**Hand-over note: visit to a sewer inspection contractor**

Crews push a camera on a glass-fibre rod into side pipes from the chamber floor, so a man has to climb down. They want a battery-powered push-rod feeder that is lowered to the pipe's mouth, holds itself there and drives the rod in and out.

- **Pipes:** DN100 to DN300, held in the bore. Some stand out into the chamber and are held by the wall, from 3 mm thick. Grip 980 N, kept if power fails.
- **Rods:** 7, 8 and 9 mm, coming down from street level, bent no tighter than 200 mm radius. The camera unscrews; the bare end fitting is 18 mm across. A gloved hand must free the rod quickly.
- **Feed:** 0.5 m/s both ways with 180 N, and 300 N briefly to free a caught camera. Distance is counted even if the drive slips.
- **Size:** at most 700 mm high, 400 mm front to back and 160 mm wide.
- **Mass:** 7.5 kg with battery.
- **Handling:** 200 N from a hand on the short handle or any lever. The handle can be set upright or leaning back.
- **Must fit:** their 18 V tool packs (77 mm wide, 48 mm over the rails, 0.95 kg), and their extension poles, up to 2.5 m in all (30 mm spigot, 14 mm key, 5 mm lock pin).
- **Control:** joystick in the van by wireless LAN; clamp switch and emergency stop on the handle.
- **Environment:** sewage, grit, hosing down. Drives in the chamber IP68.
- **Service:** worn drive parts changed at the depot with hand tools, without taking the frame apart.

About 200 a year. This is a premium tool: downtime hurts more than price, but we cannot carry large tooling.

We are a small machine builder with our own machining and assembly. Regular suppliers cover castings, sheet metal, welding, moulding, printing, rubber, gears, grinding, heat treatment, coating and circuit boards.

The designer's answer:

**What the pipe and the rod ask for**

A 300 N pull or push on the rod tries to move the feeder along the pipe. With 980 N on two gripping faces, each needs a friction coefficient of 300 / (2 × 980) = 0.15. Wet, slimy steel cannot promise that, so the faces carry carbide grit.

The other cases are 200 N on the handle, 200 N on a lever, and the pressure that the drive needs on the rod.

**1. Turn the rod inside the machine**

The rod arrives vertically and leaves horizontally. A straight feeder behind the pipe would leave the bend unguided in the chamber, where a pushed rod bows out. I guide it through a quarter circle of 238 mm radius, which on average is wider than the 200 mm limit and fits in 400 mm of depth. Three acetal rollers line the outside of the bend for pushing, and three the inside for pulling. The rod leaves through the hollow fixed jaw, whose opening is 22 × 55 mm and passes the 18 mm fitting.

The frame is two 8 mm aluminium plates, 22 mm apart, with rod, rollers and wheels between them.

**2. Drive both wheels**

- Belts would hold more rod, but they need a straight length and collect grit.
- One driven wheel against an idler needs 300 / 380 = 0.79 friction at the lightest nip.
- Two driven wheels need 0.40, or 0.44 with the rollers' friction, and 0.28 at rated push.

The wheels have TPU treads on aluminium hubs. Their grooves have a 4.75 mm radius and a floor 31.75 mm from the axis.

**3. Keep the drives flat**

The frame is 38 mm thick, which leaves 61 mm a side. An in-line gearhead of about 35 mm on a 27 mm motor uses that up before housing or seal. I put the gears beside a flat 65 W motor, so each housing stands 42 mm off its plate.

- Ratio: (108/18) × (70/14) = 30.
- Speed: 4,840 / 30 = 161 rpm, times π × 63.5 mm = 0.54 m/s.
- Torque: 0.13 × 30 × 0.87 = 3.4 N m a wheel, so 2 × 3.4 / 0.03175 = 214 N of push.
- Short pulls: 5.7 A in the motors gives 4.3 N m a wheel, only 270 N. For 5 s at up to 0.1 m/s the drive boards therefore allow 7.5 A, within the driver chips' 8 A: 4.3 × 7.5 / 5.7 = 5.7 N m, or 355 N. Between wheels and outlet the rod turns by 51 degrees, or 0.89 rad. With friction of 0.2 on a 5 mm axle radius, under a 7 mm groove radius, the rollers take 300 × 0.89 × 0.2 × 5 / 7 = 38 N. Each drive needs 178 × 0.1 / 0.87 = 20 W besides its losses, and its 6 A fuse passes 108 W at 18 V.
- Second-stage tooth force at 5.7 N m: 5.7 / 0.028 = 204 N. Contact pressure is about 740 MPa, so the gears are case-hardened.
- Main bearing at 450 N of nip: 450 × 49.5 / 26.5 = 840 N. A 12 × 24 × 6 bearing of 2.9 kN rating lasts about 4,000 hours.

A two-lip seal closes the shaft and an O-ring the lid. One drive sits on the frame. The other is the same unit turned over, on the swing arm.

**4. Open the nip with one hand**

The outer wheel and rollers sit on an arm that swings 21 degrees about two stub pivots, with the rod passing between them. The outer wheel moves 2 × 193 × sin 10.5° = 70 mm, which leaves about 62 mm between the rims. A clamp screw would leave the nip to the user's judgement. An over-centre lever and hook pull on a sprung rocker instead, so the spring sets it.

The spring (3 mm wire, 17 mm mean diameter, 7 coils) gives about 21 N/mm. The nip is then about 380 N on a 7 mm rod and 450 N on a 9 mm one. Closing on the thick rod takes at most 330 N × 12.5 mm / 80 mm = 52 N at the lever's tip. Noses on the arm meet the frame, so the latch stays loaded without a rod.

**5. Cover DN100 to DN300 with a short stroke**

A single actuator for the whole range, from a pinched wall to a 300 mm bore, needs 212 mm of stroke. With about 128 mm of dead length it measures 128 + 2 × 212 = 552 mm between pins when extended. Its lower pin is then 82 mm up, which leaves 66 mm for a handle under 700 mm. I use 82 mm of stroke and a jaw carrier that is pinned in one of three holes 45.5 mm apart. These cover bores of 88 to 260 mm. Turned over, the carrier covers 247 to 329 mm.

The jaw force acts 53.5 mm ahead of the actuator. That moment, 980 × 0.0535 = 52 N m, puts 370 N on each pair of acetal liners, 142 mm apart. With friction of 0.2 the actuator must pull 980 + 2 × 370 × 0.2 = 1,130 N, and it gives 1,200 N. Its screw locks itself, so the grip stays without power. The index pin carries 980 N and is rated for 1,200 N.

**6. Count the rod, not the wheels**

A knurled 25.5 mm roller on a sprung fork turns once for 80 mm of rod. Its magnets pass a potted two-channel sensor, so wheel slip does not count.

**7. Handle, poles and power**

Stem foot and tube are one milled piece, because a joint there would carry the full bending moment. An index pin 64 mm from the pivot sets the handle upright or 15 degrees back. A hand's 200 N at 304 mm puts 950 N on it; it is rated for 1,200 N.

The pack slides onto a dock in the grip. The handle board holds a 15 A fuse, the radio and two switches in series, and either contact of the emergency stop opens one of them. One cable runs down the stem to a potted junction between the plates. From there every branch plugs in, and the arm's cable hangs in a loop for the swing. Each drive has its own board in its housing.

Poles set between stem and handle would cut the supply, so a kit comes in the box: for each pole a cable with the stem's four-pole plug and socket, glued into the pole's ends at the depot.

**Making 200 a year**

- Plates, cheeks, housings, lids, carrier, stem: milled aluminium. Castings would need tooling and still be machined at every bore.
- Stays, posts, pins: turned. One stay serves 13 places.
- Gears: turned, hobbed, hardened, ground.
- Wheel shafts: hardened stainless, ground where the seal runs.
- Hook and gibs: laser-cut stainless.
- Grip and dock: printed PA12, without a mould; the grip is hollow.
- Treads: moulded round their hubs.
- Bought: motors, actuator, pack, bearings, seals, index plungers, switches, connectors, junction.

**Assembly**

1. Build both drives on the bench. Press gears and bearings with the shaft's end on an anvil, so no bearing takes the force.
2. Lay stays, rollers, counter, rocker, actuator and stem on the near plate; close with the far plate.
3. Fit liners, slide, carrier and jaws.
4. Join the arm, hang it on its pivots, add lever and hook.
5. Roll the wheels in from behind, screw on the drives and plug in their cables.
6. Build the handle, couple it, slide on the pack.

For service, holes in the opposite plate and in the hubs reach the wheel and drive screws. Snap-in plugs close the holes over the drive screws.

**Check against the brief**

| Target | Verdict |
| --- | --- |
| DN100 to DN300 | Met: 88 to 329 mm; the widest need the carrier turned over |
| Wall from 3 mm | Met: even without their grit the jaws close on a 2.8 mm wall at DN100 |
| Grip 980 N, kept without power | Force not shown: 1,130 of the actuator's 1,200 N rests on an assumed friction of 0.2. It must be measured with grit in the slots; above 0.29 a stronger actuator is needed. The self-locking screw keeps the grip without power |
| Rods 7 to 9 mm, 200 mm radius, 18 mm fitting | Met for the fitting: 22 × 55 mm outlet. Radius not shown: 238 mm along the rollers, but the rod bends tighter at each support. That has to be calculated, and rollers moved or added if it falls below 200 mm |
| Quick release by gloved hand | Met by calculation: 52 N at the lever, then the hook lifts off; speed with gloves to be tested |
| 0.5 m/s with 180 N | Not shown: 0.54 m/s at 18 V, but 180 N and 23 N of roller friction leave only 11 of the 214 N at the wheels for the rod's stiffness. That drag and the speed on a nearly empty pack have to be worked out; if 0.5 m/s isn't reached, the drives need stronger motors; grip on wet rods to be tested |
| 300 N briefly | Not shown: 355 N at the wheels with 7.5 A, less 300 N on the rod and 38 N of roller friction, leaves 17 N for the rod's stiffness. Its drag, and how far the rod's push on the arm eases the nip, must be calculated; if the drag is too high, the guide rollers need rolling bearings or the drives stronger motors; if the nip falls too far, it needs a stronger spring. Grip on wet rods and the heating of motor and driver to be tested |
| Distance | Independent of drive slip; accuracy to be tested |
| 700 × 400 × 160 mm | Met with the latch shut: about 600 × 330 × 136 mm; 615 mm high with the handle leaning back, 144 mm wide with the preset knob pulled |
| 7.5 kg | Missed: estimated 8.4 kg. Before release the milled parts, housings and lids included, must lose 0.9 kg between them; what their strength allows has to be calculated, and milling takes longer |
| 200 N by hand, two handle settings | Both settings provided. Met at the handle's index pin: 950 of 1,200 N. Not shown for the printed grip, its rivets and the latch lever's post and stop pin, whose stresses have to be calculated |
| Tool pack, poles | Met for the pack. Missed for the poles: they fit, and the kit brings their cables and connectors, but the lowest still needs a friction joint; the connectors' fit in the poles' bore is to be checked on the crews' own |
| Wireless control, clamp switch, emergency stop | Switch, stop and the handle's radio provided; the van's joystick isn't in the model yet; radio range to be tested |
| IP68 drives; grit and hosing down | To be tested |
| Service without opening the frame | Met for wheels and drives; missed for the guide rollers, which need the plates or cheeks parted until their axles are changed to draw out sideways |
| Price | Not costed |

The model does not yet include three changes named here: it still lacks the lighter milled parts, the lowest pole's friction joint and the guide rollers' new axles. Nor does it show the van's joystick, or the kit of cables and connectors for the poles, which lies loose in the box.

Still open:

- With 2.5 m of poles, the handle's pin allows only 1,200 × 64 / 2,804 = 27 N of sideways pull at the top, so poles are for lowering, not levering. A man at the open shaft will pull harder, and could fall if the pin broke. Before release the lowest pole therefore needs a friction joint that slips before the pin reaches its 1,200 N and cannot come apart; its slip when wet and gritty is to be tested.
- The clamp's driver chip would overheat in continuous running. Its heating over a 14 s stroke is to be calculated and tested; if it gets too hot, the board needs a driver of lower resistance.
- The junction is special to this machine and its fuses are potted in, so a blown one means a new junction. The contractor has yet to say whether a spare at the depot keeps downtime short enough; if not, the fuses must be made replaceable.

design.py (build123d, millimetres) builds the pieces and their assembly, and ends with product, the parts list, where each made piece names the folder of its shop programs. Part 1 of 3:

FILE: design.py
"""Battery-powered push-rod feeder for sewer cameras: clamps itself in a pipe's mouth and drives the rod between two wheels."""
import math
import random
from functools import cache

from build123d import *

# Places are given in side view: back from the jaw tips, up from the fixed jaw's underside, and across to the far side.
SIDE = Plane.YZ.location
NEAR, FAR = -1, 1
DOWN, UP = (Align.CENTER, Align.CENTER, Align.MAX), (Align.CENTER, Align.CENTER, Align.MIN)
PITCH = {2.5: 0.45, 3: 0.5, 4: 0.7, 5: 0.8, 6: 1}
CLEAR = {2.5: 2.9, 3: 3.4, 4: 4.5, 5: 5.5, 6: 6.6}
LEAD_IN, TIGHT, BOND_GAP = 0.4, 0.02, 0.02


def polar(centre, radius, angle):
    return centre[0] + radius * math.cos(math.radians(angle)), centre[1] + radius * math.sin(math.radians(angle))


def ring_of(centre, radius, count, first=0):
    return [polar(centre, radius, first + 360 * k / count) for k in range(count)]


def offset_of(place, origin):
    return place[0] - origin[0], place[1] - origin[1]


def bearing_of(place, origin):
    return math.degrees(math.atan2(place[1] - origin[1], place[0] - origin[0]))


def leaning(origin, angle, place):
    """Where a place of a piece lies, once the piece stands at origin and leans by angle."""
    return polar(polar(origin, place[0], angle), place[1], angle + 90)


# Rod path, for push rods of 7 to 9 mm
BEND_CENTRE, BEND_R, NIP_ANGLE = (50, 270), 238, -39
ROD_GAP, ROD_GROOVE_R, ROD_GROOVE_WRAP = 4.5, 4.75, 35  # the thinnest rod lifts the nip spring by more than the tyres and the latch give
WHEEL_CENTRES, WHEEL_D, WHEEL_W, HUB_D = 68, 67.5, 18, 55
TREAD_R = (WHEEL_CENTRES - ROD_GAP) / 2
INNER_WHEEL = polar(BEND_CENTRE, BEND_R - WHEEL_CENTRES / 2, NIP_ANGLE)
OUTER_WHEEL = polar(BEND_CENTRE, BEND_R + WHEEL_CENTRES / 2, NIP_ANGLE)
ROLLER_D, ROLLER_WAIST, ROLLER_WRAP, ROLLER_W, ROLLER_BORE, ROLLER_OFF = 21, 14, 20, 21.4, 10.1, 12
ARM_ROLLERS = [polar(BEND_CENTRE, BEND_R + ROLLER_OFF, angle) for angle in (-69.5, -59, -24)]  # outside the bend, for a rod that is pushed
FRAME_ROLLERS = [polar(BEND_CENTRE, BEND_R - ROLLER_OFF, angle) for angle in (-11, -62.5, -82)]  # inside it, for a rod that is pulled

# Frame; an outline's corners are (back, up, radius)
INNER, PLATE_T = 11, 8
OUTER = INNER + PLATE_T
JAW_UP, TONGUE_H, JAW_L, JAW_ROOT = 31, 34, 46, 49.5
PLATE_EDGE = [(0, JAW_UP - TONGUE_H / 2, 0), (JAW_ROOT, JAW_UP - TONGUE_H / 2, 3.2), (JAW_ROOT, 6, 3), (72, 7, 60), (92, 11, 3), (92, 18, 2), (72.5, 18, 9.4),
              (72.5, 38.5, 9.4), (244, 69, 232), (282, 245, 8), (240, 252, 100), (207, 266, 60), (168, 291, 25), (168, 386, 45), (82, 386, 50), (55.5, 369, 3),
              (55.5, 320, 2), (60, 316, 3.2), (60, 68, 6), (JAW_ROOT, 60, 4), (JAW_ROOT, JAW_UP + TONGUE_H / 2, 3.2), (0, JAW_UP + TONGUE_H / 2, 0)]
ACTUATOR_WINDOW = [(59.5, 341.5, 4.2), (106, 341.5, 1), (106, 256, 5), (147, 256, 5), (147, 366.5, 4.2), (59.5, 366.5, 4.2)]
CABLE_WINDOW = [(104, 60, 12), (132, 66, 6), (132, 128, 6), (104, 128, 6)]
FAR_WINDOWS = [[(102, 100, 5), (134, 100, 5), (134, 143, 5), (102, 143, 5)], [(102, 171, 5), (138, 171, 5), (138, 200, 5), (102, 200, 5)]]  # reach the junction's plugs
RIB_POCKET = [(152, 293, 4), (152, 268, 4), (186, 271, 3.2)]
RIB_SLOT, RIB_NOTCH, RIB_DEPTH = ((157, 301), (157, 331), 7), ((147, 357), 11), 4
PLATE_POCKETS = [[(141, 136, 5), (178, 136, 5), (178, 171, 5), (141, 171, 5)], [(65, 178, 5), (97, 178, 5), (97, 211, 5), (65, 211, 5)],
                 [(144, 178, 5), (208, 178, 5), (208, 240, 5), (196, 240, 5), (194, 214, 10), (177, 202, 10), (144, 202, 5)],
                 [(245, 150, 5), (265, 196, 20), (266, 216, 5), (257, 242, 5), (245, 244, 5)]]  # the third lets the stem's cable past the nip spring
POCKET_DEPTH, SCREW_ACCESS, WASHER_ACCESS, GUARD_HEAD, GUARD_SEAT = 6, 10, 14, 14, 1.2
STAY_D, STAY_PILOT, STAY_PILOT_L, STAY_THREAD, SEAT_D = 9.95, 7, 2, 11, 20
JAW_STAY, POST, BLANK_SCREW = (59, 61), (168, 213), (66, 81)
POST_D, POST_L = 15, 23
SHELL_SCREWS = [(back, JAW_UP + way * 13) for way in (1, -1) for back in (10, 37)]
SHELL_W, SHELL_H, SHELL_R, SHELL_LEG, REBATE, OUTLET_UP = 42, 30, 17, 8, 2, 16.5
GRIT_BED, GRIT_H, GRIT_PITCH = 0.4, 1, 2.6
JUNCTION, JUNCTION_SIZE = (119, 157), (38, 22, 20)
JUNCTION_SCREWS = [(JUNCTION[0] + way * 8, JUNCTION[1]) for way in (-1, 1)]
JUNCTION_TOP, JUNCTION_LOW, JUNCTION_REAR = JUNCTION[1] + JUNCTION_SIZE[1] / 2, JUNCTION[1] - JUNCTION_SIZE[1] / 2, JUNCTION[0] + JUNCTION_SIZE[0] / 2
ACTUATOR_PORT, SENSOR_PORT, STEM_PORT, BRANCH_PORTS = (106, JUNCTION_TOP), (JUNCTION_REAR, 154), (124, JUNCTION_TOP), [(110, JUNCTION_LOW), (128, JUNCTION_LOW)]
M8_ACROSS, M8_PLUG_L, M12_PLUG_L, ELBOW, CABLE_D = -3.5, 26, 38, (17, 18), 6  # an angled plug's cable leaves at ELBOW

# Clamp
ACTUATOR, ROD_PIN, GUIDE_PIN, PIN_D = (81, 374), (81, 130), (86, 272), 8
CLAMP_SHUT, CLAMP_OPEN = -48, 34
SLOT_W, LINER_L, LINER_R, LINER_FLANGE, LINER_RIM = 12, 14, 4.2, 0.9, 2
CHANNEL_FRONT, CHANNEL_DEEP, CHANNEL_W, CHANNEL_WALL, CHANNEL_LOW, CHANNEL_TOP = 55, 49, 46, 3, 121, 281
# The far leg's three holes span bores of 88 to 260 mm. For 247 to 329 mm the carrier is slid off and turned over: its plunger then takes the near leg's hole.
INDEX, INDEX_STEP, INDEX_STEPS, INDEX_D = (72, 157), 45.5, 2, 10.1
INDEX_HOLES, INDEX_HOLE_D = [(INDEX[0], INDEX[1] + k * INDEX_STEP) for k in range(INDEX_STEPS + 1)], 10.4  # wide, so that the gibs take the jaw's tilt and the plunger only its thrust
ROD_PIN_END, STOP_WASHER, STOP_NOTCH = 6.5, 9, 10  # the rod pin's far end is the carrier's lower stop
PRESET_LOW, PRESET_OFF = (STOP_WASHER - STOP_NOTCH) / 2, 168
CARRIER_FRONT, CARRIER_PLAY, CARRIER_HALF = 49, 0.1, 34
CARRIER_REAR = CHANNEL_FRONT + CHANNEL_DEEP + CARRIER_PLAY
CARRIER_EDGE = [(20, 113, 2.5), (20.5, 121, 8.5), (27, 123.5, 1), (27, 137, 10), (CARRIER_HALF, 145, 3), (CARRIER_HALF, 168, 3), (27, 174, 10), (26.5, 190, 1)]  # (across, up, radius)
CARRIER_WINDOW, CARRIER_WINDOW_UP = (31, 32, 6.5), 166
UPPER_JAW_UP, UPPER_JAW_TIP, LOBE, LOBE_R, CROWN_R, HOLLOW_R = 123, 6, (11.5, -2), 10, 28.5, 18
SLEEVE_WALL, SLEEVE_RIM, SLEEVE_RECESS, JAW_PLATE_T, JAW_SCREWS = 3.2, 2.2, 9, 3, [(-10.5, -1), (10.5, -1)]
GIB_T, GIB_SCREWS = 5, [(28.2, 148), (28.2, 165)]
GIB_EDGE = [(19.6, 125, 1), (26.5, 125, 1), (26.5, 135, 6), (34, 143, 3), (34, 170, 3), (26.5, 178, 6), (26.5, 188, 1), (19.6, 188, 1)]
PLUNGER_D, PLUNGER_PIN, PLUNGER_THREAD, PLUNGER_TRAVEL, PLUNGER_HEX = 16, 10, 12, 8, 8
PLUNGER_SEAT, PLUNGER_PAD = OUTER + 0.5 + PLUNGER_TRAVEL + PLUNGER_THREAD, 11  # the pad takes the whole thread

# Swing arm and latch
PIVOT, CHEEK_T, ARM_OPEN = (82, 28), 7.8, 21
CHEEK_OUT = INNER + CHEEK_T
CHEEK_EDGE = [(73, 17.3, 8.5), (119, 27, 30), (155, 26, 25), (167, 30, 20), (191, 30, 30), (210, 38, 20), (236, 41, 25), (262, 64, 80), (285, 82, 80), (313, 100, 15),
              (322, 140, 80), (318, 204, 14), (280, 216, 6), (236, 63, 236), (73, 35.5, 8.5)]
CHEEK_NOSE, CHEEK_NOSE_D = polar(BEND_CENTRE, 239, -18), 16  # meets the plate's edge, so that the latch stays loaded without a rod
ARM_STAYS, CHEEK_HOLES = [(157, 36), (228, 53), (308, 132), (309, 171)], [((194, 44), 16), ((250, 70), 14), ((212, 80), 16), ((296, 152), 16)]
CHEEK_ARCH, CHEEK_ARCH_DEPTH = ((123, 20), (123, 33.5), 13), 4
LUG_EDGE, LUG_T, LUG_BLEND, LUG_LAND, LUG_SCREWS = [(-20, -15, 9), (16, -15, 4), (16, 15, 4), (-20, 15, 9)], 11, 3, 0.5, [(-14, -8.5), (-14, 8.5)]
CAP_D, CAP_HEAD, CAP_HEAD_T = 10, 16, 3
LEVER_PIVOT, LINK_PIN, CATCH, ROCKER_PIVOT = (305, 189), (316, 183), (222, 218), (218.5, 194)
LEVER_STOP, LEVER_STOP_D = (276.9, 133), 8  # shut, 8 degrees past centre
LEVER_FACE, LEVER_T, LEVER_WIDE, LEVER_OVER = 44, 9.5, 188, 260.5
LEVER_POST_D, LEVER_SPIGOT, LEVER_BORE = 22, 14, 10
LEVER_EDGE = [(-10, 19, 10), (24, -4, 7), (21, -27, 60), (6, -52, 80), (-22, -80, 8), (-37, -73, 6), (-17, -49, 60), (-10, -26, 40)]
HOOK_T, JOURNAL_D, JOURNAL_L = 5, 8, 5.6
HOOK_MOUTH, HOOK_SEAT, HOOK_UNDERCUT, HOOK_PLAY, HOOK_LIFT = -50, 2, 8, 0.2, 40
HOOK_EDGE = [(-2, -12, 7), (12, 0, 7), (-9, 28, 20), (-17, 47, 20), (-48, 45, 60), (-80, 52, 40), (-105, 47, 12), (-105, 24, 10.5), (-88, 24, 1), (-78, 33, 10), (-48, 27, 60), (-19, 12, 40)]
CRANK_D, CRANK_SPIGOT, CRANK_SOCKET = 23, 14, 6

# Nip spring, and the rocker through which it pulls on the hook
ROCKER_W, ROCKER_BORE, ROCKER_PIN_L, ROCKER_LEAN = 21.6, 8.05, 32, 20
ROCKER_REST, ROCKER_TURN = -3.5, 28  # a 9 mm rod turns it by 14.5 degrees; at the end of its slot the nip is 13 mm wide
SPRING_BOSS, SPRING_BOSS_H, SPRING_SEAT, NIP_SPRING_L, FORK_SPRING_L = 13.6, 4, 4.5, 43.5, 20
NIP_FLOOR = (-23.5, -5)
NIP_SPRING, NIP_SEAT = (leaning(ROCKER_PIVOT, ROCKER_LEAN, (NIP_FLOOR[0], NIP_FLOOR[1] + up)) for up in (0, NIP_SPRING_L + SPRING_SEAT))

# Distance counter
FORK_PIVOT, FORK_LEAN, FORK_L, FORK_W, FORK_GAP, FORK_ROOT, FORK_BORE, LEAD_GROOVE = (142, 94), -14, 39, 21.6, 13, 25, 10.05, 3
FORK_STOP, FORK_STOP_HOLE, FORK_LIFT = 13, 8.8, 21.2  # the roller gives 12 mm; a taut rod asks for 10
FORK_FLOOR, FORK_TOP, FORK_POCKET = (12, 8), 12, 17
COUNTER_D, COUNTER_W, MAGNET_R = 25.5, 12, 8.5
COUNTER, SENSOR = (polar(FORK_PIVOT, FORK_L - back, FORK_LEAN) for back in (0, MAGNET_R))
FORK_SPRING, FORK_SEAT = (leaning(FORK_PIVOT, FORK_LEAN, (FORK_FLOOR[0], FORK_FLOOR[1] + up)) for up in (0, FORK_SPRING_L + SPRING_SEAT))

# Drive unit, about its wheel shaft; heights from its mounting pad
HOUSING = [(56, -42, 37), (81, 19, 12), (-43, 16, 25)]  # the three rounded corners
PAD_H, FLOOR_H, BOSS_H, SPLIT_H, DECK_H, LID_H, LID_T, WALL = 1, 3, 11, 21, 28, 42, 2, 4.6
BASE_BEVEL, LID_BEVEL, PAD_D, SPIGOT_D, SPIGOT_L = 4, 2.5, 50, 28, 9.5
SEAL_W, THROTTLE_D = 7, 12.6  # the narrow gap before the seal is packed with grease
LID_SCREWS, LID_BOSS_R, LID_SEAT_H = [(87.5, 25), (89.8, -12), (74.5, -70.3), (6, -47.3), (32.5, 31.7), (-53, 35.4)], 6, 35
GROOVE_OFF, GROOVE_W, GROOVE_DEPTH, CORD = 2.3, 2.1, 1.15, 1.5
MOUNT_R, MOUNT_FIRST = 20, 25
FIRST_MODULE, MOTOR_TEETH, FIRST_TEETH, SECOND_MODULE, PINION_TEETH, OUTPUT_TEETH, SHIFT, BACKLASH = 0.5, 18, 108, 0.8, 14, 70, 0.3, 0.06
PINION_ANGLE, MOTOR_ANGLE = -20, 25
PINION = polar((0, 0), SECOND_MODULE * (PINION_TEETH + OUTPUT_TEETH) / 2, PINION_ANGLE)
MOTOR = polar(PINION, FIRST_MODULE * (MOTOR_TEETH + FIRST_TEETH) / 2, MOTOR_ANGLE)
MOTOR_SCREWS, MOTOR_PILOT, MOTOR_SHAFT, MOTOR_FLAT = ring_of(MOTOR, 11, 3, MOTOR_ANGLE), 12, 4, 1.5
PILLARS, PILLAR_D, PILLAR_PILOT, DECK_T = [(-38, 16), (80, -19), (40, 21)], 9, 6.5, 6
PILOT_SEAT, PILOT_ROOM = 1.8, 0.3  # the first pilot places the motor plate, the second clocks it in a slot, and the third has room all round
MOTOR_D, MOTOR_L, MOTOR_H, MOTOR_SEAT_D = 43, 27, 31, 45  # flat motor of the 45 mm size
OUTPUT_GEAR_H, OUTPUT_GEAR_W, FIRST_GEAR_H, FIRST_GEAR_W = 13, 9, 34.8, 4.2
WHEEL_H, WHEEL_RECESS, WHEEL_SEAT_D, SHAFT_D = -OUTER - WHEEL_W / 2, 5, 10, 12
WHEEL_KEY_H, GEAR_KEY_H, KEY_L, END_PLAY = -16.5, 18.5, 10, 0.2
WHEEL_KEY, GEAR_KEY = (3, 1.8, 1.4), (4, 2.5, 1.8)  # DIN 6885: width, depth in the shaft, depth in the hub
OUTPUT_HOLES, FIRST_HOLES, HUB_HOLES = (ring_of((0, 0), 17, 6, 30), 13), (ring_of((0, 0), 16, 6), 13), (ring_of((0, 0), MOUNT_R, 8), SCREW_ACCESS)
DRIVE_BOARD = [(30, -25, 1), (30, -58, 1), (46, -70, 1), (63, -70, 1), (86.5, -49, 1), (86.5, -25, 1)]
DRIVE_BOARD_SCREWS, BOARD_POST, BOARD_T = [(37, -32), (76, -53), (54, -62)], (77.5, -33), 1.6  # the post backs the board under its plugs
DRIVE_BRIDGE, HEAT_BOSS_D, GAP_PAD_T = (66, -41.5), 10, 0.8  # the motor's bridge is cooled through the housing
DRIVE_HEADERS = {"supply": (35.5, -44), "bus": (65.5, -62), "motor": (66, -30), "hall": (79.4, -28.8), "light": (82, -35.5), "clamp": (45.5, -62)}  # all beside the first gear
PLUG_H = {"supply": 16.5, "bus": 8, "motor": 16.5, "hall": 8, "light": 8, "clamp": 10}
MAIN_BORE, TAIL_BORE, PINION_BORE, SEAL_BORE = 24 + BOND_GAP, 19 - TIGHT / 2, 13 - TIGHT / 2, 22  # the main bearing is tight on its shaft and slides into the housing
PORT, PORT_ANGLE, PORT_H = (15.7, -58.3), 233.7, 12.5
LIGHT, LIGHT_H, LIGHT_SIZE = (93, -28), 28, (15, 9, 3)
FAR_DRIVE_TURN = 175

# Handle
HANDLE_PIVOT, STEM, HANDLE_TILT = (176, 254), 214, 15
HANDLE_LOCK_R, HANDLE_LOCK_ANGLE, HANDLE_STOP_R, PLUNGER_RING = 64, 214, 22, 4.5  # 200 N at the grip put 950 N on the plunger
HANDLE_LOCK, HANDLE_STOP = polar(HANDLE_PIVOT, HANDLE_LOCK_R, HANDLE_LOCK_ANGLE), polar(HANDLE_PIVOT, HANDLE_STOP_R, 0)
FOOT_EDGE = [(-68, -33, 9), (-43, -64, 9), (-14, -15, 25), (53, -8, 4), (53, 22, 0), (23, 22, 0), (23, 14, 4.2), (-10, 14, 14), (-24, -8, 25)]
FOOT_W, FOOT_TOP, FOOT_RUN_OUT, BOLT_D, BOLT_HEAD, BOLT_HEAD_L = 21.8, 276, 32, 12, 26, 11
TAIL_FROM, TAIL_T = -15, 12  # the tail leaves room for the actuator's cable
TUBE_D, TUBE_BORE, TUBE_TOP, CABLE_BORE = 30, 25, 342, 10
SLEEVE_D, SLEEVE_FLAT, COUPLING, SOCKET_TOP, KEY_W, KEY_H, BUTTON_UP, LOCK_PIN_UP = 38, 18, 310, 376, 14, 15, 317, 330
SLEEVE_RIVETS, GRIP_RIVETS, RIVET_HOLE, BUTTON_HOLE, LOCK_PIN_HOLE, TUBE_FLOOR, STEM_PLUG_L = (284, 294), (358, 368), 4.1, 8.5, 5.5, 4, 6
GRIP_LOW, GRIP_SHOULDER, GRIP_HALF, GRIP_WALL = 317, 471, 22, 2
COLUMN = [(192, -GRIP_HALF, 5), (238, -GRIP_HALF, 15), (238, GRIP_HALF, 15), (192, GRIP_HALF, 5)]  # (back, across, radius)
GRIP_BAR = [((215, 452), 90, 42), ((209, 474), 118, 44), ((189, 501), 133, 45), ((161, 525), 144, 45), ((132, 543), 151, 42), ((114, 552), 154, 38)]  # (middle, heading, depth)
BAR_W, BAR_R, FINGER_R, FINGERS = 31, 9, 12, [(170, 478), (153, 493), (136, 505), (118, 515)]
HEAD_EDGE, HEAD_HALF, HEAD_R = [(54, 558, 8), (112, 528, 8), (131, 549, 8), (142, 576, 8), (87, 589, 8), (57, 571.7, 8)], 19, 7
STOP_BUTTON, STOP_LEAN, STOP_INSERT, STOP_THREAD, SWITCH, SWITCH_LEAN = (73, 580.9), 30, 19, 6, (91, 538.9), 152.7
SWITCH_CUT_OUT, SWITCH_DEPTH = (22, 30), 13
GUSSET_SWEEP, GUSSET_HALF = [(193, 322), (178, 368), (130, 393)], 20
DRAIN_D, DRAIN_UP, GUSSET_DRAIN_UP = 3, 354.5, 352
TRAY_FRONT, TRAY_REAR, TRAY_LOW, DOCK_LOW, DOCK_FLOOR, DOCK_TOP, DOCK_HALF = 100, 204, 392, 396, 400, 412, 35
DOCK_SCREWS = [(back, way * 30) for way in (NEAR, FAR) for back in (108, 136, 162, 174, 198)]
GUSSET_SCREWS, GUSSET_SCREW_UP, GUSSET_BOSS_UP = [(157, way * 13) for way in (NEAR, FAR)], 389, 392.3  # the dock's bosses reach down to the gusset's
BATTERY_FRONT, BATTERY_REAR, BATTERY_TOP, BATTERY_HALF, RAIL_HALF, RAIL_UP, PACK_CATCH = 68, 188, 462, 38.5, 24, 407.5, 2.5  # rails and catch of the 18 V tool pack
HANDLE_BOARD, HANDLE_BOARD_EDGE, HANDLE_BOARD_SCREWS = (222, 431), (-15, -33, 15, 28, 3.5), [(-11, -29), (11, 24)]
BOARD_WINDOW_PLAY, WINDOW_FRAME, DOCK_PLUG_L, DOCK_PLUG_PLAY, DOCK_CORD, DOCK_GROOVE = 0.7, 7, 6.5, 0.3, 2.5, (2, 3.4)  # the dock plugs the window, with an O-ring
CONTACT_LOW, CONTACT_TOP, CONTACT_HALF, CONTACT_PLAY = DOCK_FLOOR + 1.1, DOCK_FLOOR + 8.9, 8.9, 0.3  # the contact block's tail, bedded in epoxy in the dock's wall
HANDLE_HEADERS = {"supply": (-8, -10), "poles": (6, -28), "bus": (10.5, -14.5), "rocker": (11, 13), "stop": (-11.3, -19.2)}


# ---------------------------------------------------------------- sketches and holes

def rounded(corners):
    """The face inside a polygon whose corners (x, y, radius) are rounded."""
    points, arcs = [Vector(x, y) for x, y, _ in corners], []
    for k, (point, (*_, radius)) in enumerate(zip(points, corners)):
        before, after = (points[k - 1] - point).normalized(), (points[(k + 1) % len(points)] - point).normalized()
        half = math.radians(before.get_angle(after)) / 2
        run = radius / math.tan(half)
        arcs.append((point + before * run, point + (before + after).normalized() * (radius / math.sin(half) - radius), point + after * run))
    edges = []
    for k, (start, crest, end) in enumerate(arcs):
        if corners[k][2]:
            edges.append(Edge.make_three_point_arc(start, crest, end))
        edges.append(Edge.make_line(end, arcs[(k + 1) % len(arcs)][0]))
    face = Face(Wire(edges))
    return face if face.normal_at().Z > 0 else -face


def belt(circles, inset=0):
    """The face inside a belt that is laid round circles (x, y, radius), listed anticlockwise."""
    normals = [bearing_of(b, a) - math.degrees(math.acos((a[2] - b[2]) / math.dist(a[:2], b[:2]))) for a, b in zip(circles, circles[1:] + circles[:1])]
    edges = []
    for k, (here, there) in enumerate(zip(circles, circles[1:] + circles[:1])):
        wrap = (normals[k] - normals[k - 1]) % 360
        edges.append(Edge.make_three_point_arc(*(polar(here, here[2] - inset, normals[k] - wrap * part) for part in (1, 0.5, 0))))
        edges.append(Edge.make_line(polar(here, here[2] - inset, normals[k]), polar(there, there[2] - inset, normals[k])))
    return Face(Wire(edges))


def slot(start, end, width):
    return belt([(*start, width / 2), (*end, width / 2)])


def arc_slot(centre, radius, first, last, width):
    """A slot round centre, from one angle to another."""
    with BuildSketch() as sketch:
        SlotArc(Edge.make_three_point_arc(*(polar(centre, radius, angle) for angle in (first, (first + last) / 2, last))), width)
    return sketch.face()


def disc(place, d):
    return Face(Wire.make_circle(d / 2)).moved(Pos(*place))


def box_face(x0, y0, x1, y1, radius=0):
    return rounded([(x0, y0, radius), (x1, y0, radius), (x1, y1, radius), (x0, y1, radius)])


def mirrored(half):
    return half + [(-x, y, radius) for x, y, radius in reversed(half)]


def prism(face, low, high, mode=Mode.ADD):
    """Extrudes a face along z from low to high."""
    extrude(face.moved(Pos(0, 0, low)), amount=abs(high - low), dir=(0, 0, math.copysign(1, high - low)), mode=mode)


def turned(profile, mode=Mode.ADD):
    """Revolves a closed profile of (diameter, z) about z."""
    revolve(Face(Wire.make_polygon([(d / 2, 0, z) for d, z in profile])), Axis.Z, mode=mode)


def stepped(start, steps, bore=0, edge=LEAD_IN):
    """The profile of a shaft that starts at z = start, with steps (diameter, end z) and chamfered outer corners."""
    profile, sizes = [(bore, start)], [0, *(d for d, _ in steps), 0]
    for k, (d, end) in enumerate(steps):
        first, last = (min(edge, (d - max(other, bore)) / 4) for other in (sizes[k], sizes[k + 2]))
        profile += [(d - 2 * first, start), (d, start + first)] if first > 0 else [(d, start)]
        profile += [(d, end - last), (d - 2 * last, end)] if last > 0 else [(d, end)]
        start = end
    return profile + [(bore, start)]


def on(place, z, way=1):
    """A mouth or seat at that place and height, facing +z or -z."""
    return Location((*place, z), (0, 0 if way > 0 else 180, 0))


def mouths(places, z, way=1):
    return [on(place, z, way) for place in places]


def facing(point, way, along=None):
    return Plane(point, x_dir=along, z_dir=way).location


def hole(seats, d, depth, lead_in=0.0):
    with Locations(*seats):
        Cylinder(d / 2, depth, align=DOWN, mode=Mode.SUBTRACT)
        if lead_in:
            Cone(d / 2, d / 2 + lead_in, lead_in, align=DOWN, mode=Mode.SUBTRACT)


def tapped(seats, m, depth):
    """A blind thread, with the tap drill's run-out below it."""
    hole(seats, m, depth)
    hole(seats, m - PITCH[m], depth + 3 * PITCH[m])


def countersunk(seats, m, depth):
    hole(seats, CLEAR[m], depth, (2.24 * m - CLEAR[m]) / 2)


def rod_groove(bottom, wrap, rim, half):
    """Cuts a round groove for the rod about z = 0; its flanks slope on to the rim, so that a rod laid aside rolls in."""
    centre = (bottom + ROD_GROOVE_R, 0)
    with BuildSketch(Plane.XZ) as groove:
        with BuildLine():
            floor = ThreePointArc(*(polar(centre, ROD_GROOVE_R, 180 + way * wrap) for way in (1, 0, -1)))
            Polyline(floor @ 1, (rim, half), (rim + ROD_GROOVE_R, 0), (rim, -half), floor @ 0)
        make_face()
    revolve(groove.sketch, Axis.Z, mode=Mode.SUBTRACT)


def teeth(module, count, shift=0.0):
    """An involute spur gear of 20 degrees, with a tooth on +x."""
    pitch, pressure = module * count / 2, math.radians(20)
    base, root, tip = pitch * math.cos(pressure), pitch - (1.25 - shift) * module, pitch + (1 + shift) * module
    involute = lambda r: math.tan(a := math.acos(min(base / r, 1))) - a
    half = lambda r: math.degrees((module * (math.pi / 2 + 2 * shift * math.tan(pressure)) - BACKLASH) / (2 * pitch) + involute(pitch) - involute(r))
    low, edges, step = max(base, root), [], 360 / count
    for k in range(count):
        rise, fall = ([polar((0, 0), r, k * step + way * half(r)) for r in (low, (low + tip) / 2, tip)] for way in (-1, 1))
        floor = [polar((0, 0), root, k * step + half(low)), polar((0, 0), root, (k + 1) * step - half(low))]
        edges += [Edge.make_three_point_arc(*rise), Edge.make_line(rise[2], fall[2]), Edge.make_three_point_arc(*fall[::-1]), Edge.make_line(*floor)]
        if root < base:
            edges += [Edge.make_line(fall[0], floor[0]), Edge.make_line(floor[1], polar((0, 0), low, (k + 1) * step - half(low)))]
    return Face(Wire(edges))


# ---------------------------------------------------------------- frame

FRAME_STAYS = [JAW_STAY, FORK_PIVOT, POST, *FRAME_ROLLERS]
NEAR_SCREWS = [JAW_STAY, FORK_PIVOT, FORK_SEAT, *FRAME_ROLLERS[:2]]  # the last roller's axle lies by the pivot lugs, and is only shut in
FRAME_SCREWS = {NEAR: NEAR_SCREWS, FAR: NEAR_SCREWS + [POST, NIP_SEAT]}
FORK_STOP_PIN = polar(FORK_PIVOT, FORK_STOP, FORK_LEAN + FORK_LIFT / 2)
NEAR_MOUNTS = ring_of(INNER_WHEEL, MOUNT_R, 4, -MOUNT_FIRST)
FAR_MOUNTS = ring_of(OUTER_WHEEL, MOUNT_R, 4, FAR_DRIVE_TURN + MOUNT_FIRST)
LUG_PLACES = [(PIVOT[0] + x, PIVOT[1] + y) for x, y in LUG_SCREWS]


def access(wheel, mounts, face, side):
    """Holes through which the opposite drive and its wheel are unscrewed; plugs keep fingers from the hub's holes"""
    hole([on(wheel, face, side)], WASHER_ACCESS, PLATE_T)
    hole(mouths(mounts, face, side), SCREW_ACCESS, PLATE_T)
    hole(mouths(mounts, face, side), GUARD_HEAD + 1, GUARD_SEAT)


def side_plate(side):
    """What both side plates have; z = 0 is the inner face."""
    face = side * PLATE_T
    with BuildPart() as plate:
        with BuildSketch() as blank:
            add(rounded(PLATE_EDGE))
            add([rounded(ACTUATOR_WINDOW), rounded(CABLE_WINDOW)], mode=Mode.SUBTRACT)
            for back, up in (ROD_PIN, GUIDE_PIN):  # the slots' ends stop the slide
                add(box_face(back - SLOT_W / 2, up + CLAMP_SHUT - LINER_L / 2, back + SLOT_W / 2, up + CLAMP_OPEN + LINER_L / 2, LINER_R), mode=Mode.SUBTRACT)
        extrude(amount=face)
        for pocket in PLATE_POCKETS:
            prism(rounded(pocket), 0, side * POCKET_DEPTH, Mode.SUBTRACT)
        prism(rounded(RIB_POCKET), face, face - side * RIB_DEPTH, Mode.SUBTRACT)
        for way in (1, -1):  # rebates for the grip shells' legs
            low, high = sorted(JAW_UP + way * y for y in (SHELL_LEG - 0.1, TONGUE_H))
            prism(box_face(-10, low, JAW_ROOT, high, 3.2), face, face - side * REBATE, Mode.SUBTRACT)
        hole(mouths(SHELL_SCREWS, face, side), 3, PLATE_T)
        hole([on(BLANK_SCREW, face, side)], 3, PLATE_T, 0.62 * 3)
        hole(mouths(FRAME_STAYS + [FORK_SEAT, NIP_SEAT], 0, -side), STAY_PILOT, STAY_PILOT_L + 0.2, LEAD_IN)
        countersunk(mouths(FRAME_SCREWS[side], face, side), 4, PLATE_T)
        countersunk(mouths(LUG_PLACES, 0, -side), 4, PLATE_T)
        for place, d, depth in ((ACTUATOR, PIN_D, PLATE_T), (HANDLE_PIVOT, BOLT_D, PLATE_T), (ROCKER_PIVOT, ROCKER_BORE, 5.3), (HANDLE_STOP, 6, 4.5), (FORK_STOP_PIN, 4, 4.5)):
            hole([on(place, 0, -side)], d, depth, LEAD_IN)
    return plate.part


def make_near_plate():
    reach, upright_at, play = math.dist(CATCH, ROCKER_PIVOT), bearing_of(CATCH, ROCKER_PIVOT), 0.4
    spare = math.degrees(play / reach)
    with BuildPart() as plate:
        add(side_plate(NEAR))
        hole([on(INNER_WHEEL, -PLATE_T, NEAR)], SPIGOT_D, PLATE_T, LEAD_IN)
        countersunk(mouths(NEAR_MOUNTS, 0), 4, PLATE_T)
        hole([on(POST, 0)], CLEAR[4], PLATE_T)
        prism(arc_slot(ROCKER_PIVOT, reach, upright_at - ROCKER_TURN + spare, upright_at - ROCKER_REST - spare, CRANK_SPIGOT + 2 * play), 0, -PLATE_T, Mode.SUBTRACT)  # its ends stop the rocker
    return plate.part


def make_far_plate():
    with BuildPart() as plate:
        add(side_plate(FAR))
        for window in FAR_WINDOWS + PLATE_POCKETS[:1]:
            prism(rounded(window), 0, PLATE_T, Mode.SUBTRACT)
        prism(slot(*RIB_SLOT), PLATE_T, PLATE_T - RIB_DEPTH, Mode.SUBTRACT)
        hole([on(RIB_NOTCH[0], PLATE_T)], RIB_NOTCH[1], PLATE_T)
        access(INNER_WHEEL, NEAR_MOUNTS, PLATE_T, FAR)
        hole([on(HANDLE_LOCK, PLATE_T)], PLUNGER_D, PLATE_T)  # M16 x 1.5
        countersunk(mouths(JUNCTION_SCREWS, PLATE_T), 3, PLATE_T)
    return plate.part


def stay(d):
    end = INNER + STAY_PILOT_L
    with BuildPart() as part:
        turned(stepped(-end, [(STAY_PILOT - 0.05, -INNER), (d, INNER), (STAY_PILOT - 0.05, end)], 4 - PITCH[4]))
        hole([on((0, 0), way * end, way) for way in (1, -1)], 4, STAY_THREAD)
    return part.part


def make_stay():
    return stay(STAY_D)


def make_spring_seat():
    with BuildPart() as seat:
        add(stay(SEAT_D))
        with BuildSketch(Plane.YZ.offset(SPRING_SEAT)):
            Rectangle(2 * SEAT_D, 2 * SEAT_D)
            Circle(SPRING_BOSS / 2, mode=Mode.SUBTRACT)
        extrude(amount=SEAT_D, mode=Mode.SUBTRACT)
    return seat.part


def make_rest_post():
    with BuildPart() as post:
        turned(stepped(0, [(POST_D, POST_L)], CLEAR[4], 1))
        hole([on((0, 0), POST_L)], 8, 4)
    return post.part


def make_top_bridge():
    """Spaces the plates round the actuator's eye; z points up from the pin."""
    with BuildPart() as bridge:
        prism(box_face(-17, -INNER, 24, INNER, 2), -7.5, 6.5)
        prism(box_face(-10.5, -6.3, 10.5, 6.3, 3.2), -7.5, 6.5, Mode.SUBTRACT)
        hole([facing((0, INNER, 0), (0, 1, 0))], PIN_D, 2 * INNER)
    return bridge.part


def make_top_pin():
    end = OUTER - 0.2
    with BuildPart() as pin:
        turned(stepped(-end, [(PIN_D - 0.04, end)]))
        tapped([on((0, 0), way * end, way) for way in (1, -1)], 4, 10)
    return pin.part


def shell_section(grow=0.0):
    return box_face(-SHELL_W / 2 - grow, -SHELL_H - grow, SHELL_W / 2 + grow, SHELL_H + grow, SHELL_R + grow)


SHELL_SEATS = [facing((way * SHELL_W / 2, up - JAW_UP, back), (way, 0, 0)) for back, up in SHELL_SCREWS[:2] for way in (1, -1)]


def make_grip_shell():
    """Half of the fixed jaw, along z; y = 0 is the jaw's middle."""
    with BuildPart() as shell:
        with BuildSketch():
            add(shell_section())
            add([box_face(-SHELL_W, -SHELL_W, SHELL_W, SHELL_LEG), box_face(REBATE - OUTER, 0, OUTER - REBATE, TONGUE_H / 2)], mode=Mode.SUBTRACT)
            with Locations((0, OUTLET_UP)):
                Circle(INNER, mode=Mode.SUBTRACT)
        extrude(amount=JAW_L)
        countersunk(SHELL_SEATS, 3, SHELL_W / 2 - OUTER + REBATE)
    return shell.part


def grit(section, grown, zone, length):
    """Carbide grains of 1 to 2 mm in a bed of copper braze, on that part of a section which lies in zone."""
    scatter, rim, grains = random.Random(1), section.outer_wire(), []
    count, rows = int(rim.length / GRIT_PITCH), int((length - 2) / GRIT_PITCH)
    for k in range(count):
        for row in range(rows):
            along = (k + 0.5 * (row % 2) + scatter.uniform(0, 0.15)) / count % 1
            spot, tangent = rim.position_at(along), rim.tangent_at(along)
            out = tangent.cross(Vector(0, 0, 1))
            out = -out if section.is_inside(spot + out) else out
            if all(zone.is_inside(spot + tangent * way) for way in (-1.3, 1.3)):
                seat = Plane(spot + out * 0.15 + Vector(0, 0, (length - (rows - 1) * GRIT_PITCH) / 2 + row * GRIT_PITCH), z_dir=out).location
                size, high = scatter.uniform(1.3, 1.65), scatter.uniform(0.6, GRIT_H - 0.15)
                grain = Solid.make_wedge(size, high, size, 0.35 * size, 0.35 * size, 0.65 * size, 0.65 * size)
                grains.append(grain.moved(seat * Rot(0, 0, scatter.uniform(0, 90)) * Rot(90, 0, 0) * Pos(-size / 2, 0, -size / 2)))
    with BuildPart() as facing_layer:
        with BuildSketch():
            add(grown)
            add(section, mode=Mode.SUBTRACT)
            add(zone, mode=Mode.INTERSECT)
        extrude(amount=length)
        add(grains)
    return facing_layer.part


def make_shell_grit():
    return grit(shell_section(), shell_section(GRIT_BED), box_face(-SHELL_W, 18.5, SHELL_W, SHELL_W), JAW_L)


def make_guide_roller():
    with BuildPart() as roller:
        turned(stepped(-ROLLER_W / 2, [(ROLLER_D, ROLLER_W / 2)], ROLLER_BORE))
        rod_groove(ROLLER_WAIST / 2, ROLLER_WRAP, ROLLER_D / 2, ROLLER_W / 2 - 0.9)
    return roller.part


def make_fork():
    with BuildPart() as fork:
        prism(rounded([(-8.5, -8.5, 8), (FORK_L + 7, -7, 6.5), (FORK_L + 7, 7, 6.5), (FORK_L - 14, FORK_TOP, 4), (1, FORK_TOP, 4), (-8.5, 4, 8)]), -FORK_W / 2, FORK_W / 2)
        prism(box_face(FORK_ROOT, -20, 2 * FORK_L, 20), -FORK_GAP / 2, FORK_GAP / 2, Mode.SUBTRACT)
        for place, d in (((0, 0), FORK_BORE), ((FORK_L, 0), 6 - TIGHT), ((FORK_STOP, 0), FORK_STOP_HOLE)):
            hole([on(place, FORK_W / 2)], d, FORK_W)
        hole([on((FORK_L - MAGNET_R, 0), FORK_W / 2)], 6, FORK_W / 2)
        prism(slot((FORK_L - MAGNET_R, 0), (FORK_L - MAGNET_R, 16), 3.2), FORK_W / 2 - LEAD_GROOVE, FORK_W / 2, Mode.SUBTRACT)  # for the sensor's lead
        hole([facing((FORK_FLOOR[0], FORK_TOP, 0), (0, 1, 0))], FORK_POCKET, FORK_TOP - FORK_FLOOR[1])
    return fork.part


MAGNET_SEATS, MAGNET_HOLE = mouths(ring_of((0, 0), MAGNET_R, 4), COUNTER_W / 2), (4.1, 3)


def make_measuring_roller():
    """Knurled; 80 mm of rod a turn."""
    with BuildPart() as roller:
        turned(stepped(-COUNTER_W / 2, [(COUNTER_D, COUNTER_W / 2)], 8))
        hole(MAGNET_SEATS, *MAGNET_HOLE)
    return roller.part


SPRING_BORE = SPRING_BOSS + 0.4
NIP_WIRE, NIP_COILS, NIP_FREE = 3, 7, 53.5  # 210 N on the hook without a rod; 380 to 450 N in the nip with one, 610 N at the rocker's stop
FORK_WIRE, FORK_COILS, FORK_FREE = 1.2, 5, 32  # 4 to 6 N on the counter


def spring(wire, length):
    with BuildPart() as coil:
        turned([(SPRING_BORE, 0), (SPRING_BORE + 2 * wire, 0), (SPRING_BORE + 2 * wire, length), (SPRING_BORE, length)])
    return coil.part


def make_nip_spring():
    return spring(NIP_WIRE, NIP_SPRING_L)


def make_fork_spring():
    return spring(FORK_WIRE, FORK_SPRING_L)


# ---------------------------------------------------------------- clamp

CHANNEL_IN = CHANNEL_W / 2 - CHANNEL_WALL
LINER_DEPTH = PLATE_T - 1
ROD_PIN_STEPS = [(PIN_D - 0.04, CHANNEL_IN), (ROD_PIN_END + TIGHT, CHANNEL_W / 2 - 0.2)]


def make_rod_pin():
    """Bears in reamed holes of both legs; its screw draws the tight end into the far one."""
    with BuildPart() as pin:
        turned(stepped(0.2 - CHANNEL_W / 2, ROD_PIN_STEPS, edge=0.3))
        tapped([on((0, 0), ROD_PIN_STEPS[-1][1])], 4, 10)
    return pin.part


def make_guide_pin():
    """Knurled and pressed into its liner, which holds it while its screw is turned."""
    with BuildPart() as pin:
        turned(stepped(-LINER_DEPTH - 1, [(PIN_D + 0.08, 0)], 4))
    return pin.part


def make_liner():
    with BuildPart() as liner:
        prism(box_face(-SLOT_W / 2 + 0.05, -LINER_L / 2, SLOT_W / 2 - 0.05, LINER_L / 2, LINER_R), -LINER_DEPTH, 0)
        prism(box_face(-SLOT_W / 2 - LINER_RIM, -LINER_L / 2 - 1, SLOT_W / 2 + LINER_RIM, LINER_L / 2 + 1, 3), 0, LINER_FLANGE)
        hole([on((0, 0), LINER_FLANGE)], PIN_D, PLATE_T)
    return liner.part


def make_slide_channel():
    """In side view; x = 0 is its front."""
    here = lambda place: (place[0] - CHANNEL_FRONT, place[1] - CHANNEL_LOW)
    top, half = CHANNEL_TOP - CHANNEL_LOW, CHANNEL_W / 2
    with BuildPart() as channel:
        prism(box_face(0, 0, CHANNEL_DEEP, top), -half, half)
        prism(box_face(CHANNEL_WALL, 0, CHANNEL_DEEP, top), -CHANNEL_IN, CHANNEL_IN, Mode.SUBTRACT)
        for side, pin_d, index in ((NEAR, PIN_D, INDEX_HOLES[-1:]), (FAR, ROD_PIN_END, INDEX_HOLES)):
            countersunk([on(here(GUIDE_PIN), side * half, side)], 4, CHANNEL_WALL)
            hole([on(here(ROD_PIN), side * half, side)], pin_d, CHANNEL_WALL)
            hole(mouths(map(here, index), side * half, side), INDEX_HOLE_D, CHANNEL_WALL, LEAD_IN)
    return channel.part


def kidney(inset=0.0):
    """The moving jaw's section: a crown for the bore, two lobes and a hollow for a pipe's outside."""
    crown = (0, LOBE[1] - math.sqrt((CROWN_R - LOBE_R) ** 2 - LOBE[0] ** 2))
    hollow = (0, LOBE[1] - math.sqrt((HOLLOW_R + LOBE_R) ** 2 - LOBE[0] ** 2))
    high, side, low = (polar(LOBE, LOBE_R - inset, angle) for angle in (bearing_of(LOBE, crown), 0, bearing_of(hollow, LOBE)))
    left = lambda point: (-point[0], point[1])
    arcs = [(low, side, high), (high, polar(crown, CROWN_R - inset, 90), left(high)), (left(high), left(side), left(low)), (left(low), polar(hollow, HOLLOW_R + inset, 90), low)]
    return Face(Wire([Edge.make_three_point_arc(*arc) for arc in arcs]))


SLEEVE_L = CARRIER_FRONT - UPPER_JAW_TIP
CORE_L = SLEEVE_L - SLEEVE_RECESS - 0.2
CARRIER_WALL = CARRIER_FRONT - CHANNEL_FRONT + CARRIER_PLAY
PAD_FRONT, PAD_REAR = (CARRIER_FRONT - INDEX[0] + way * PLUNGER_PAD for way in (1, -1))


def beside(back, up):
    """A seat on the carrier's far side, level with the plunger's pad."""
    return facing((PLUNGER_SEAT, up - UPPER_JAW_UP, CARRIER_FRONT - back), (1, 0, 0), (0, 0, -1))


def make_carrier():
    """Seen from the front: z points to the jaw's tip from the front face, y up from the jaw's middle."""
    rear, inside = CARRIER_FRONT - CARRIER_REAR, CHANNEL_W / 2 + CARRIER_PLAY
    here = lambda across, up: (across, up - UPPER_JAW_UP)
    with BuildPart() as carrier:
        edge = mirrored([(*here(x, y), r) for x, y, r in CARRIER_EDGE])
        prism(rounded(edge), rear, 0)
        prism(rounded([(PLUNGER_SEAT if x == CARRIER_HALF else x, y, r) for x, y, r in edge]), PAD_REAR, PAD_FRONT)
        prism(box_face(-inside, -20, inside, 80), rear, CARRIER_WALL, Mode.SUBTRACT)
        prism(kidney(SLEEVE_WALL + 0.05), 0, CORE_L)
        with BuildSketch():
            with Locations(here(0, CARRIER_WINDOW_UP)):
                RectangleRounded(*CARRIER_WINDOW)
        extrude(amount=CARRIER_WALL, mode=Mode.SUBTRACT)
        tapped(mouths(JAW_SCREWS, CORE_L), 3, 9)
        tapped(mouths([here(way * x, y) for x, y in GIB_SCREWS for way in (1, -1)], rear, -1), 4, 9.5)
        hole([beside(*INDEX)], PLUNGER_D, PLUNGER_SEAT - inside)  # M16 x 1.5
        extrude(slot((0, 0), (0, -20), STOP_NOTCH).moved(beside(*ROD_PIN)), amount=inside - PLUNGER_SEAT, mode=Mode.SUBTRACT)
    return carrier.part


def make_gib():
    with BuildPart() as gib:
        prism(rounded(GIB_EDGE).moved(Pos(-GIB_SCREWS[0][0], -GIB_SCREWS[0][1])), 0, GIB_T)
        hole(mouths([offset_of(place, GIB_SCREWS[0]) for place in GIB_SCREWS], GIB_T), CLEAR[4], GIB_T)
    return gib.part


def make_grip_sleeve():
    with BuildPart() as sleeve:
        prism(kidney(), 0, SLEEVE_L)
        prism(kidney(SLEEVE_WALL), 0, SLEEVE_L, Mode.SUBTRACT)
        prism(kidney(SLEEVE_RIM), SLEEVE_L - SLEEVE_RECESS, SLEEVE_L, Mode.SUBTRACT)
    return sleeve.part


def make_crown_grit():
    return grit(kidney(), kidney(-GRIT_BED), box_face(-SHELL_W, 5, SHELL_W, SHELL_W), SLEEVE_L - 1)


def make_hollow_grit():
    return grit(kidney(), kidney(-GRIT_BED), box_face(-SHELL_W, -SHELL_W, SHELL_W, -6.5), SLEEVE_L - 1)


def make_jaw_plate():
    with BuildPart() as plate:
        prism(kidney(SLEEVE_RIM + 0.15), 0, JAW_PLATE_T)
        countersunk(mouths(JAW_SCREWS, JAW_PLATE_T), 3, JAW_PLATE_T)
    return plate.part


# ---------------------------------------------------------------- swing arm and latch

CHEEK_SCREWS, CHEEK_SEAT = ARM_ROLLERS + ARM_STAYS, 3


@cache
def cheek_face():
    with BuildSketch() as blank:
        add([rounded(CHEEK_EDGE), disc(CHEEK_NOSE, CHEEK_NOSE_D)])
    with BuildSketch() as outline:
        add(Face(blank.face().outer_wire().offset_2d(6).offset_2d(-6)))
        add(rounded(PLATE_EDGE), mode=Mode.SUBTRACT)
    return outline.face()


def cheek(side):
    """What both cheeks have; z = 0 is the inner face."""
    face = side * CHEEK_T
    with BuildPart() as part:
        prism(cheek_face(), 0, face)
        prism(slot(*CHEEK_ARCH), face, face - side * CHEEK_ARCH_DEPTH, Mode.SUBTRACT)
        for place, d in CHEEK_HOLES:
            hole([on(place, face, side)], d, CHEEK_T)
        hole(mouths(CHEEK_SCREWS, 0, -side), STAY_PILOT, STAY_PILOT_L + 0.2, LEAD_IN)
        hole(mouths(CHEEK_SCREWS, face, side), CLEAR[4], CHEEK_T)
        hole(mouths(CHEEK_SCREWS + [PIVOT], face, side), CAP_D, CHEEK_SEAT, LEAD_IN)
        hole([on(PIVOT, face, side)], 3, CHEEK_T)
    return part.part


def make_near_cheek():
    with BuildPart() as part:
        add(cheek(NEAR))
        access(OUTER_WHEEL, FAR_MOUNTS, -CHEEK_T, NEAR)
        hole([on(LEVER_STOP, -CHEEK_T, NEAR)], LEVER_STOP_D - 1.5 * TIGHT, CHEEK_T, LEAD_IN)
        hole([on(LEVER_PIVOT, -CHEEK_T, NEAR)], LEVER_SPIGOT, CHEEK_SEAT, LEAD_IN)
        hole([on(LEVER_PIVOT, 0)], CLEAR[6], CHEEK_T)
    return part.part


def make_far_cheek():
    with BuildPart() as part:
        add(cheek(FAR))
        hole([on(OUTER_WHEEL, CHEEK_T)], SPIGOT_D, CHEEK_T, LEAD_IN)
        countersunk(mouths(FAR_MOUNTS, 0, -1), 4, CHEEK_T)
    return part.part


def make_pivot_lug():
    with BuildPart() as lug:
        prism(rounded(LUG_EDGE), 0, LUG_T)
        prism(Face(rounded(LUG_EDGE).outer_wire().offset_2d(LUG_BLEND + 0.1)), 0, LUG_LAND)
        fillet(lug.faces().filter_by(Axis.Z).sort_by(Axis.Z)[1].inner_wires()[0].edges(), LUG_BLEND)
        hole([on((0, 0), LUG_T)], CAP_HEAD + 1, CAP_HEAD_T + 0.5, LEAD_IN)
        hole([on((0, 0), 0, -1)], 12, LUG_T)
        hole([on((0, 0), 0, -1)], 18.4, 1)
        tapped(mouths(LUG_SCREWS, 0, -1), 4, 7.5)
    return lug.part


CAP_LOW, CAP_TOP = CHEEK_OUT - CHEEK_SEAT, OUTER + LUG_T - 0.2


def make_pivot_cap():
    length = CAP_TOP - CAP_LOW
    with BuildPart() as cap:
        turned(stepped(0, [(CAP_D - 0.04, length - CAP_HEAD_T), (CAP_HEAD, length)], CLEAR[3]))
        hole([on((0, 0), length)], 6, 6, 0.8)
    return cap.part


LEVER_BACK = LEVER_FACE - LEVER_T
POST_SHOULDER, POST_THREADS = LEVER_BACK - 0.1 - CHEEK_OUT, (9, 8.5)


def make_lever_post():
    foot, tip = 0.2 - CHEEK_SEAT, POST_SHOULDER + JOURNAL_L + 0.2
    with BuildPart() as post:
        turned(stepped(foot, [(LEVER_SPIGOT - 0.04, 0), (LEVER_POST_D, POST_SHOULDER), (LEVER_BORE - 0.06, tip)], 4 - PITCH[4]))
        tapped([on((0, 0), foot, -1)], 6, POST_THREADS[0])
        hole([on((0, 0), tip)], 4, POST_THREADS[1])
    return post.part


def make_lever():
    with BuildPart() as lever:
        prism(rounded(LEVER_EDGE), 0, LEVER_T)
        chamfer(lever.faces().sort_by(Axis.Z)[0].edges(), 1.5)
        hole([on((0, 0), LEVER_T)], LEVER_BORE, LEVER_T, LEAD_IN)
        hole([on((0, 0), 0, -1)], 13, LEVER_T - JOURNAL_L)
        hole([on(offset_of(LINK_PIN, LEVER_PIVOT), LEVER_T)], 5, LEVER_T)
    return lever.part

def make_hook():
    pull = bearing_of(LINK_PIN, CATCH)
    catch = polar(offset_of(CATCH, LINK_PIN), HOOK_PLAY, pull)
    seat = [catch, polar(catch, HOOK_SEAT, pull - 90 - HOOK_UNDERCUT)]  # bears on the sleeve, and runs in behind the nose
    with BuildPart() as hook:
        with BuildSketch():
            add(rounded(HOOK_EDGE))
            add(belt([(*place, JOURNAL_D / 2 + HOOK_PLAY) for place in (*seat, *(polar(end, 20, HOOK_MOUTH) for end in seat[::-1]))]), mode=Mode.SUBTRACT)
            Circle(JOURNAL_D / 2, mode=Mode.SUBTRACT)
        extrude(amount=HOOK_T)
    return hook.part


LATCH_SLEEVE, LATCH_BORE = [(JOURNAL_D - 0.06, JOURNAL_L), (11.5, JOURNAL_L + 1.4)], 5.3


def make_latch_sleeve():
    """Hardened: the hook turns on it under the nip spring's force."""
    with BuildPart() as sleeve:
        turned(stepped(0, LATCH_SLEEVE, LATCH_BORE, 0.3))
    return sleeve.part


CATCH_OFF = leaning((0, 0), -ROCKER_LEAN, offset_of(CATCH, ROCKER_PIVOT))


def make_crank():
    """Carries the hook's pin from the rocker through the near plate; z = 0 is its outer face."""
    with BuildPart() as crank:
        turned(stepped(0, [(CRANK_D, LEVER_FACE - OUTER - 0.3), (CRANK_SPIGOT - 0.04, LEVER_FACE - ROCKER_W / 2 + CRANK_SOCKET)], CLEAR[5], 0.8))
    return crank.part


def make_rocker():
    """Its spring stands along y."""
    x, floor = NIP_FLOOR
    head = [(CATCH_OFF[0] + 18, CATCH_OFF[1] + 3, 10), (CATCH_OFF[0] - 4.5, CATCH_OFF[1] + 15, 10)]
    with BuildPart() as rocker:
        prism(rounded([(x - 10, floor, 0), (x - 10, floor - 3, 1.5), (6, -10.5, 9), *head, (-9, 3, 10), (-9, floor, 3.2)]), -ROCKER_W / 2, ROCKER_W / 2)
        with Locations(facing((x, floor, 0), (0, 1, 0), (1, 0, 0))):
            Cylinder(SPRING_BOSS / 2, SPRING_BOSS_H, align=UP)
        hole([on((0, 0), -ROCKER_W / 2, -1)], 8 - TIGHT, ROCKER_W, LEAD_IN)
        hole([on(CATCH_OFF, -ROCKER_W / 2, -1)], CRANK_SPIGOT, CRANK_SOCKET, LEAD_IN)
        hole([on(CATCH_OFF, ROCKER_W / 2)], 5, ROCKER_W)
    return rocker.part


# ---------------------------------------------------------------- drive unit

def blended(face, cuts, radius):
    """The face less the cuts at its rim, with the new corners rounded for the cutter."""
    with BuildSketch() as sketch:
        add(face)
        add(cuts, mode=Mode.SUBTRACT)
    return Face(sketch.faces().sort_by(SortBy.AREA)[-1].outer_wire().offset_2d(-radius).offset_2d(radius))


@cache
def drive_room():
    return blended(belt(HOUSING, WALL), [disc(place, 2 * LID_BOSS_R) for place in LID_SCREWS], 4.2)


def seal_line(more=0.0):
    return drive_room().outer_wire().offset_2d(GROOVE_OFF + more)


def make_housing():
    ledges = [slot(PILLARS[1], polar(PILLARS[1], 14, 0), PILLAR_D + 1), slot(PILLARS[2], polar(PILLARS[2], 14, 90), PILLAR_D + 1)]
    with BuildPart() as housing:
        prism(belt(HOUSING), PAD_H, SPLIT_H)
        chamfer(housing.faces().sort_by(Axis.Z)[0].edges(), BASE_BEVEL)
        turned(stepped(-SPIGOT_L, [(SPIGOT_D - 0.04, 0), (PAD_D, PAD_H)], edge=0))
        prism(blended(drive_room(), ledges, 3.5), FLOOR_H, SPLIT_H, Mode.SUBTRACT)
        prism(belt([(0, 0, MOUNT_R + 4), (*PINION, 8.4)]), FLOOR_H, BOSS_H)
        with Locations(*[(*place, FLOOR_H) for place in DRIVE_BOARD_SCREWS]):
            Cylinder(3, BOSS_H - FLOOR_H, align=UP)
        prism(disc(BOARD_POST, 4), FLOOR_H, BOSS_H)
        prism(disc(DRIVE_BRIDGE, HEAT_BOSS_D), FLOOR_H, BOSS_H - GAP_PAD_T)
        with Locations(*[(*place, FLOOR_H) for place in PILLARS]):
            Cylinder(PILLAR_D / 2, DECK_H - FLOOR_H, align=UP)
            Cylinder(PILLAR_PILOT / 2 - 0.02, DECK_H + 1.5 - FLOOR_H, align=UP)
        prism(Face(seal_line(GROOVE_W / 2), [seal_line(-GROOVE_W / 2)]), SPLIT_H - GROOVE_DEPTH, SPLIT_H, Mode.SUBTRACT)
        hole([on((0, 0), BOSS_H)], MAIN_BORE, BOSS_H - 1, LEAD_IN)  # bearing 6901
        hole([on((0, 0), 1)], SEAL_BORE, SEAL_W + 1)  # shaft seal 12 x 22 x 7
        hole([on((0, 0), 0)], THROTTLE_D, SPIGOT_L)
        hole([on(PINION, BOSS_H)], PINION_BORE, 5, LEAD_IN)  # bearing 686
        hole([on(PINION, BOSS_H)], 10, 5.5)
        tapped(mouths(LID_SCREWS, SPLIT_H), 3, 7.5)
        tapped(mouths(PILLARS, DECK_H + 1.5), 4, 9)
        tapped(mouths(DRIVE_BOARD_SCREWS, BOSS_H), 2.5, 5.5)
        tapped(mouths(ring_of((0, 0), MOUNT_R, 4, MOUNT_FIRST), 0, -1), 4, 7.5)
        hole([PORT_SEAT], 12, 9)  # M12 x 1
    return housing.part


PORT_SEAT = facing((*PORT, PORT_H), (*polar((0, 0), 1, PORT_ANGLE), 0), (*polar((0, 0), 1, PORT_ANGLE + 90), 0))
LIGHT_SEAT = facing((*LIGHT, LIGHT_H), (1, 0, 0), (0, 1, 0))


def make_lid():
    edge = belt(HOUSING).outer_wire()
    with BuildPart() as lid:
        prism(belt(HOUSING), SPLIT_H, LID_H)
        chamfer(lid.faces().sort_by(Axis.Z)[-1].edges(), LID_BEVEL)
        prism(drive_room(), SPLIT_H, LID_H - LID_T, Mode.SUBTRACT)
        for place in LID_SCREWS:  # notches for the screw heads
            out = edge.closest_points(Vector(*place))[0]
            prism(slot(place, polar(place, 8, bearing_of(tuple(out), place)), 6.5), LID_SEAT_H, LID_H, Mode.SUBTRACT)
        hole(mouths(LID_SCREWS, LID_SEAT_H), CLEAR[3], LID_H)
        extrude(box_face(-LIGHT_SIZE[0] / 2, -LIGHT_SIZE[1] / 2, LIGHT_SIZE[0] / 2, LIGHT_SIZE[1] / 2, 2.2).moved(LIGHT_SEAT), amount=-LIGHT_SIZE[2], mode=Mode.SUBTRACT)
        hole([LIGHT_SEAT], 3, WALL + 0.5)
    return lid.part


def pilot_slot():
    """The second pilot's seat, which points at the first."""
    return slot(*(polar(PILLARS[1], way * PILOT_ROOM, bearing_of(*PILLARS[:2])) for way in (1, -1)), PILLAR_PILOT)
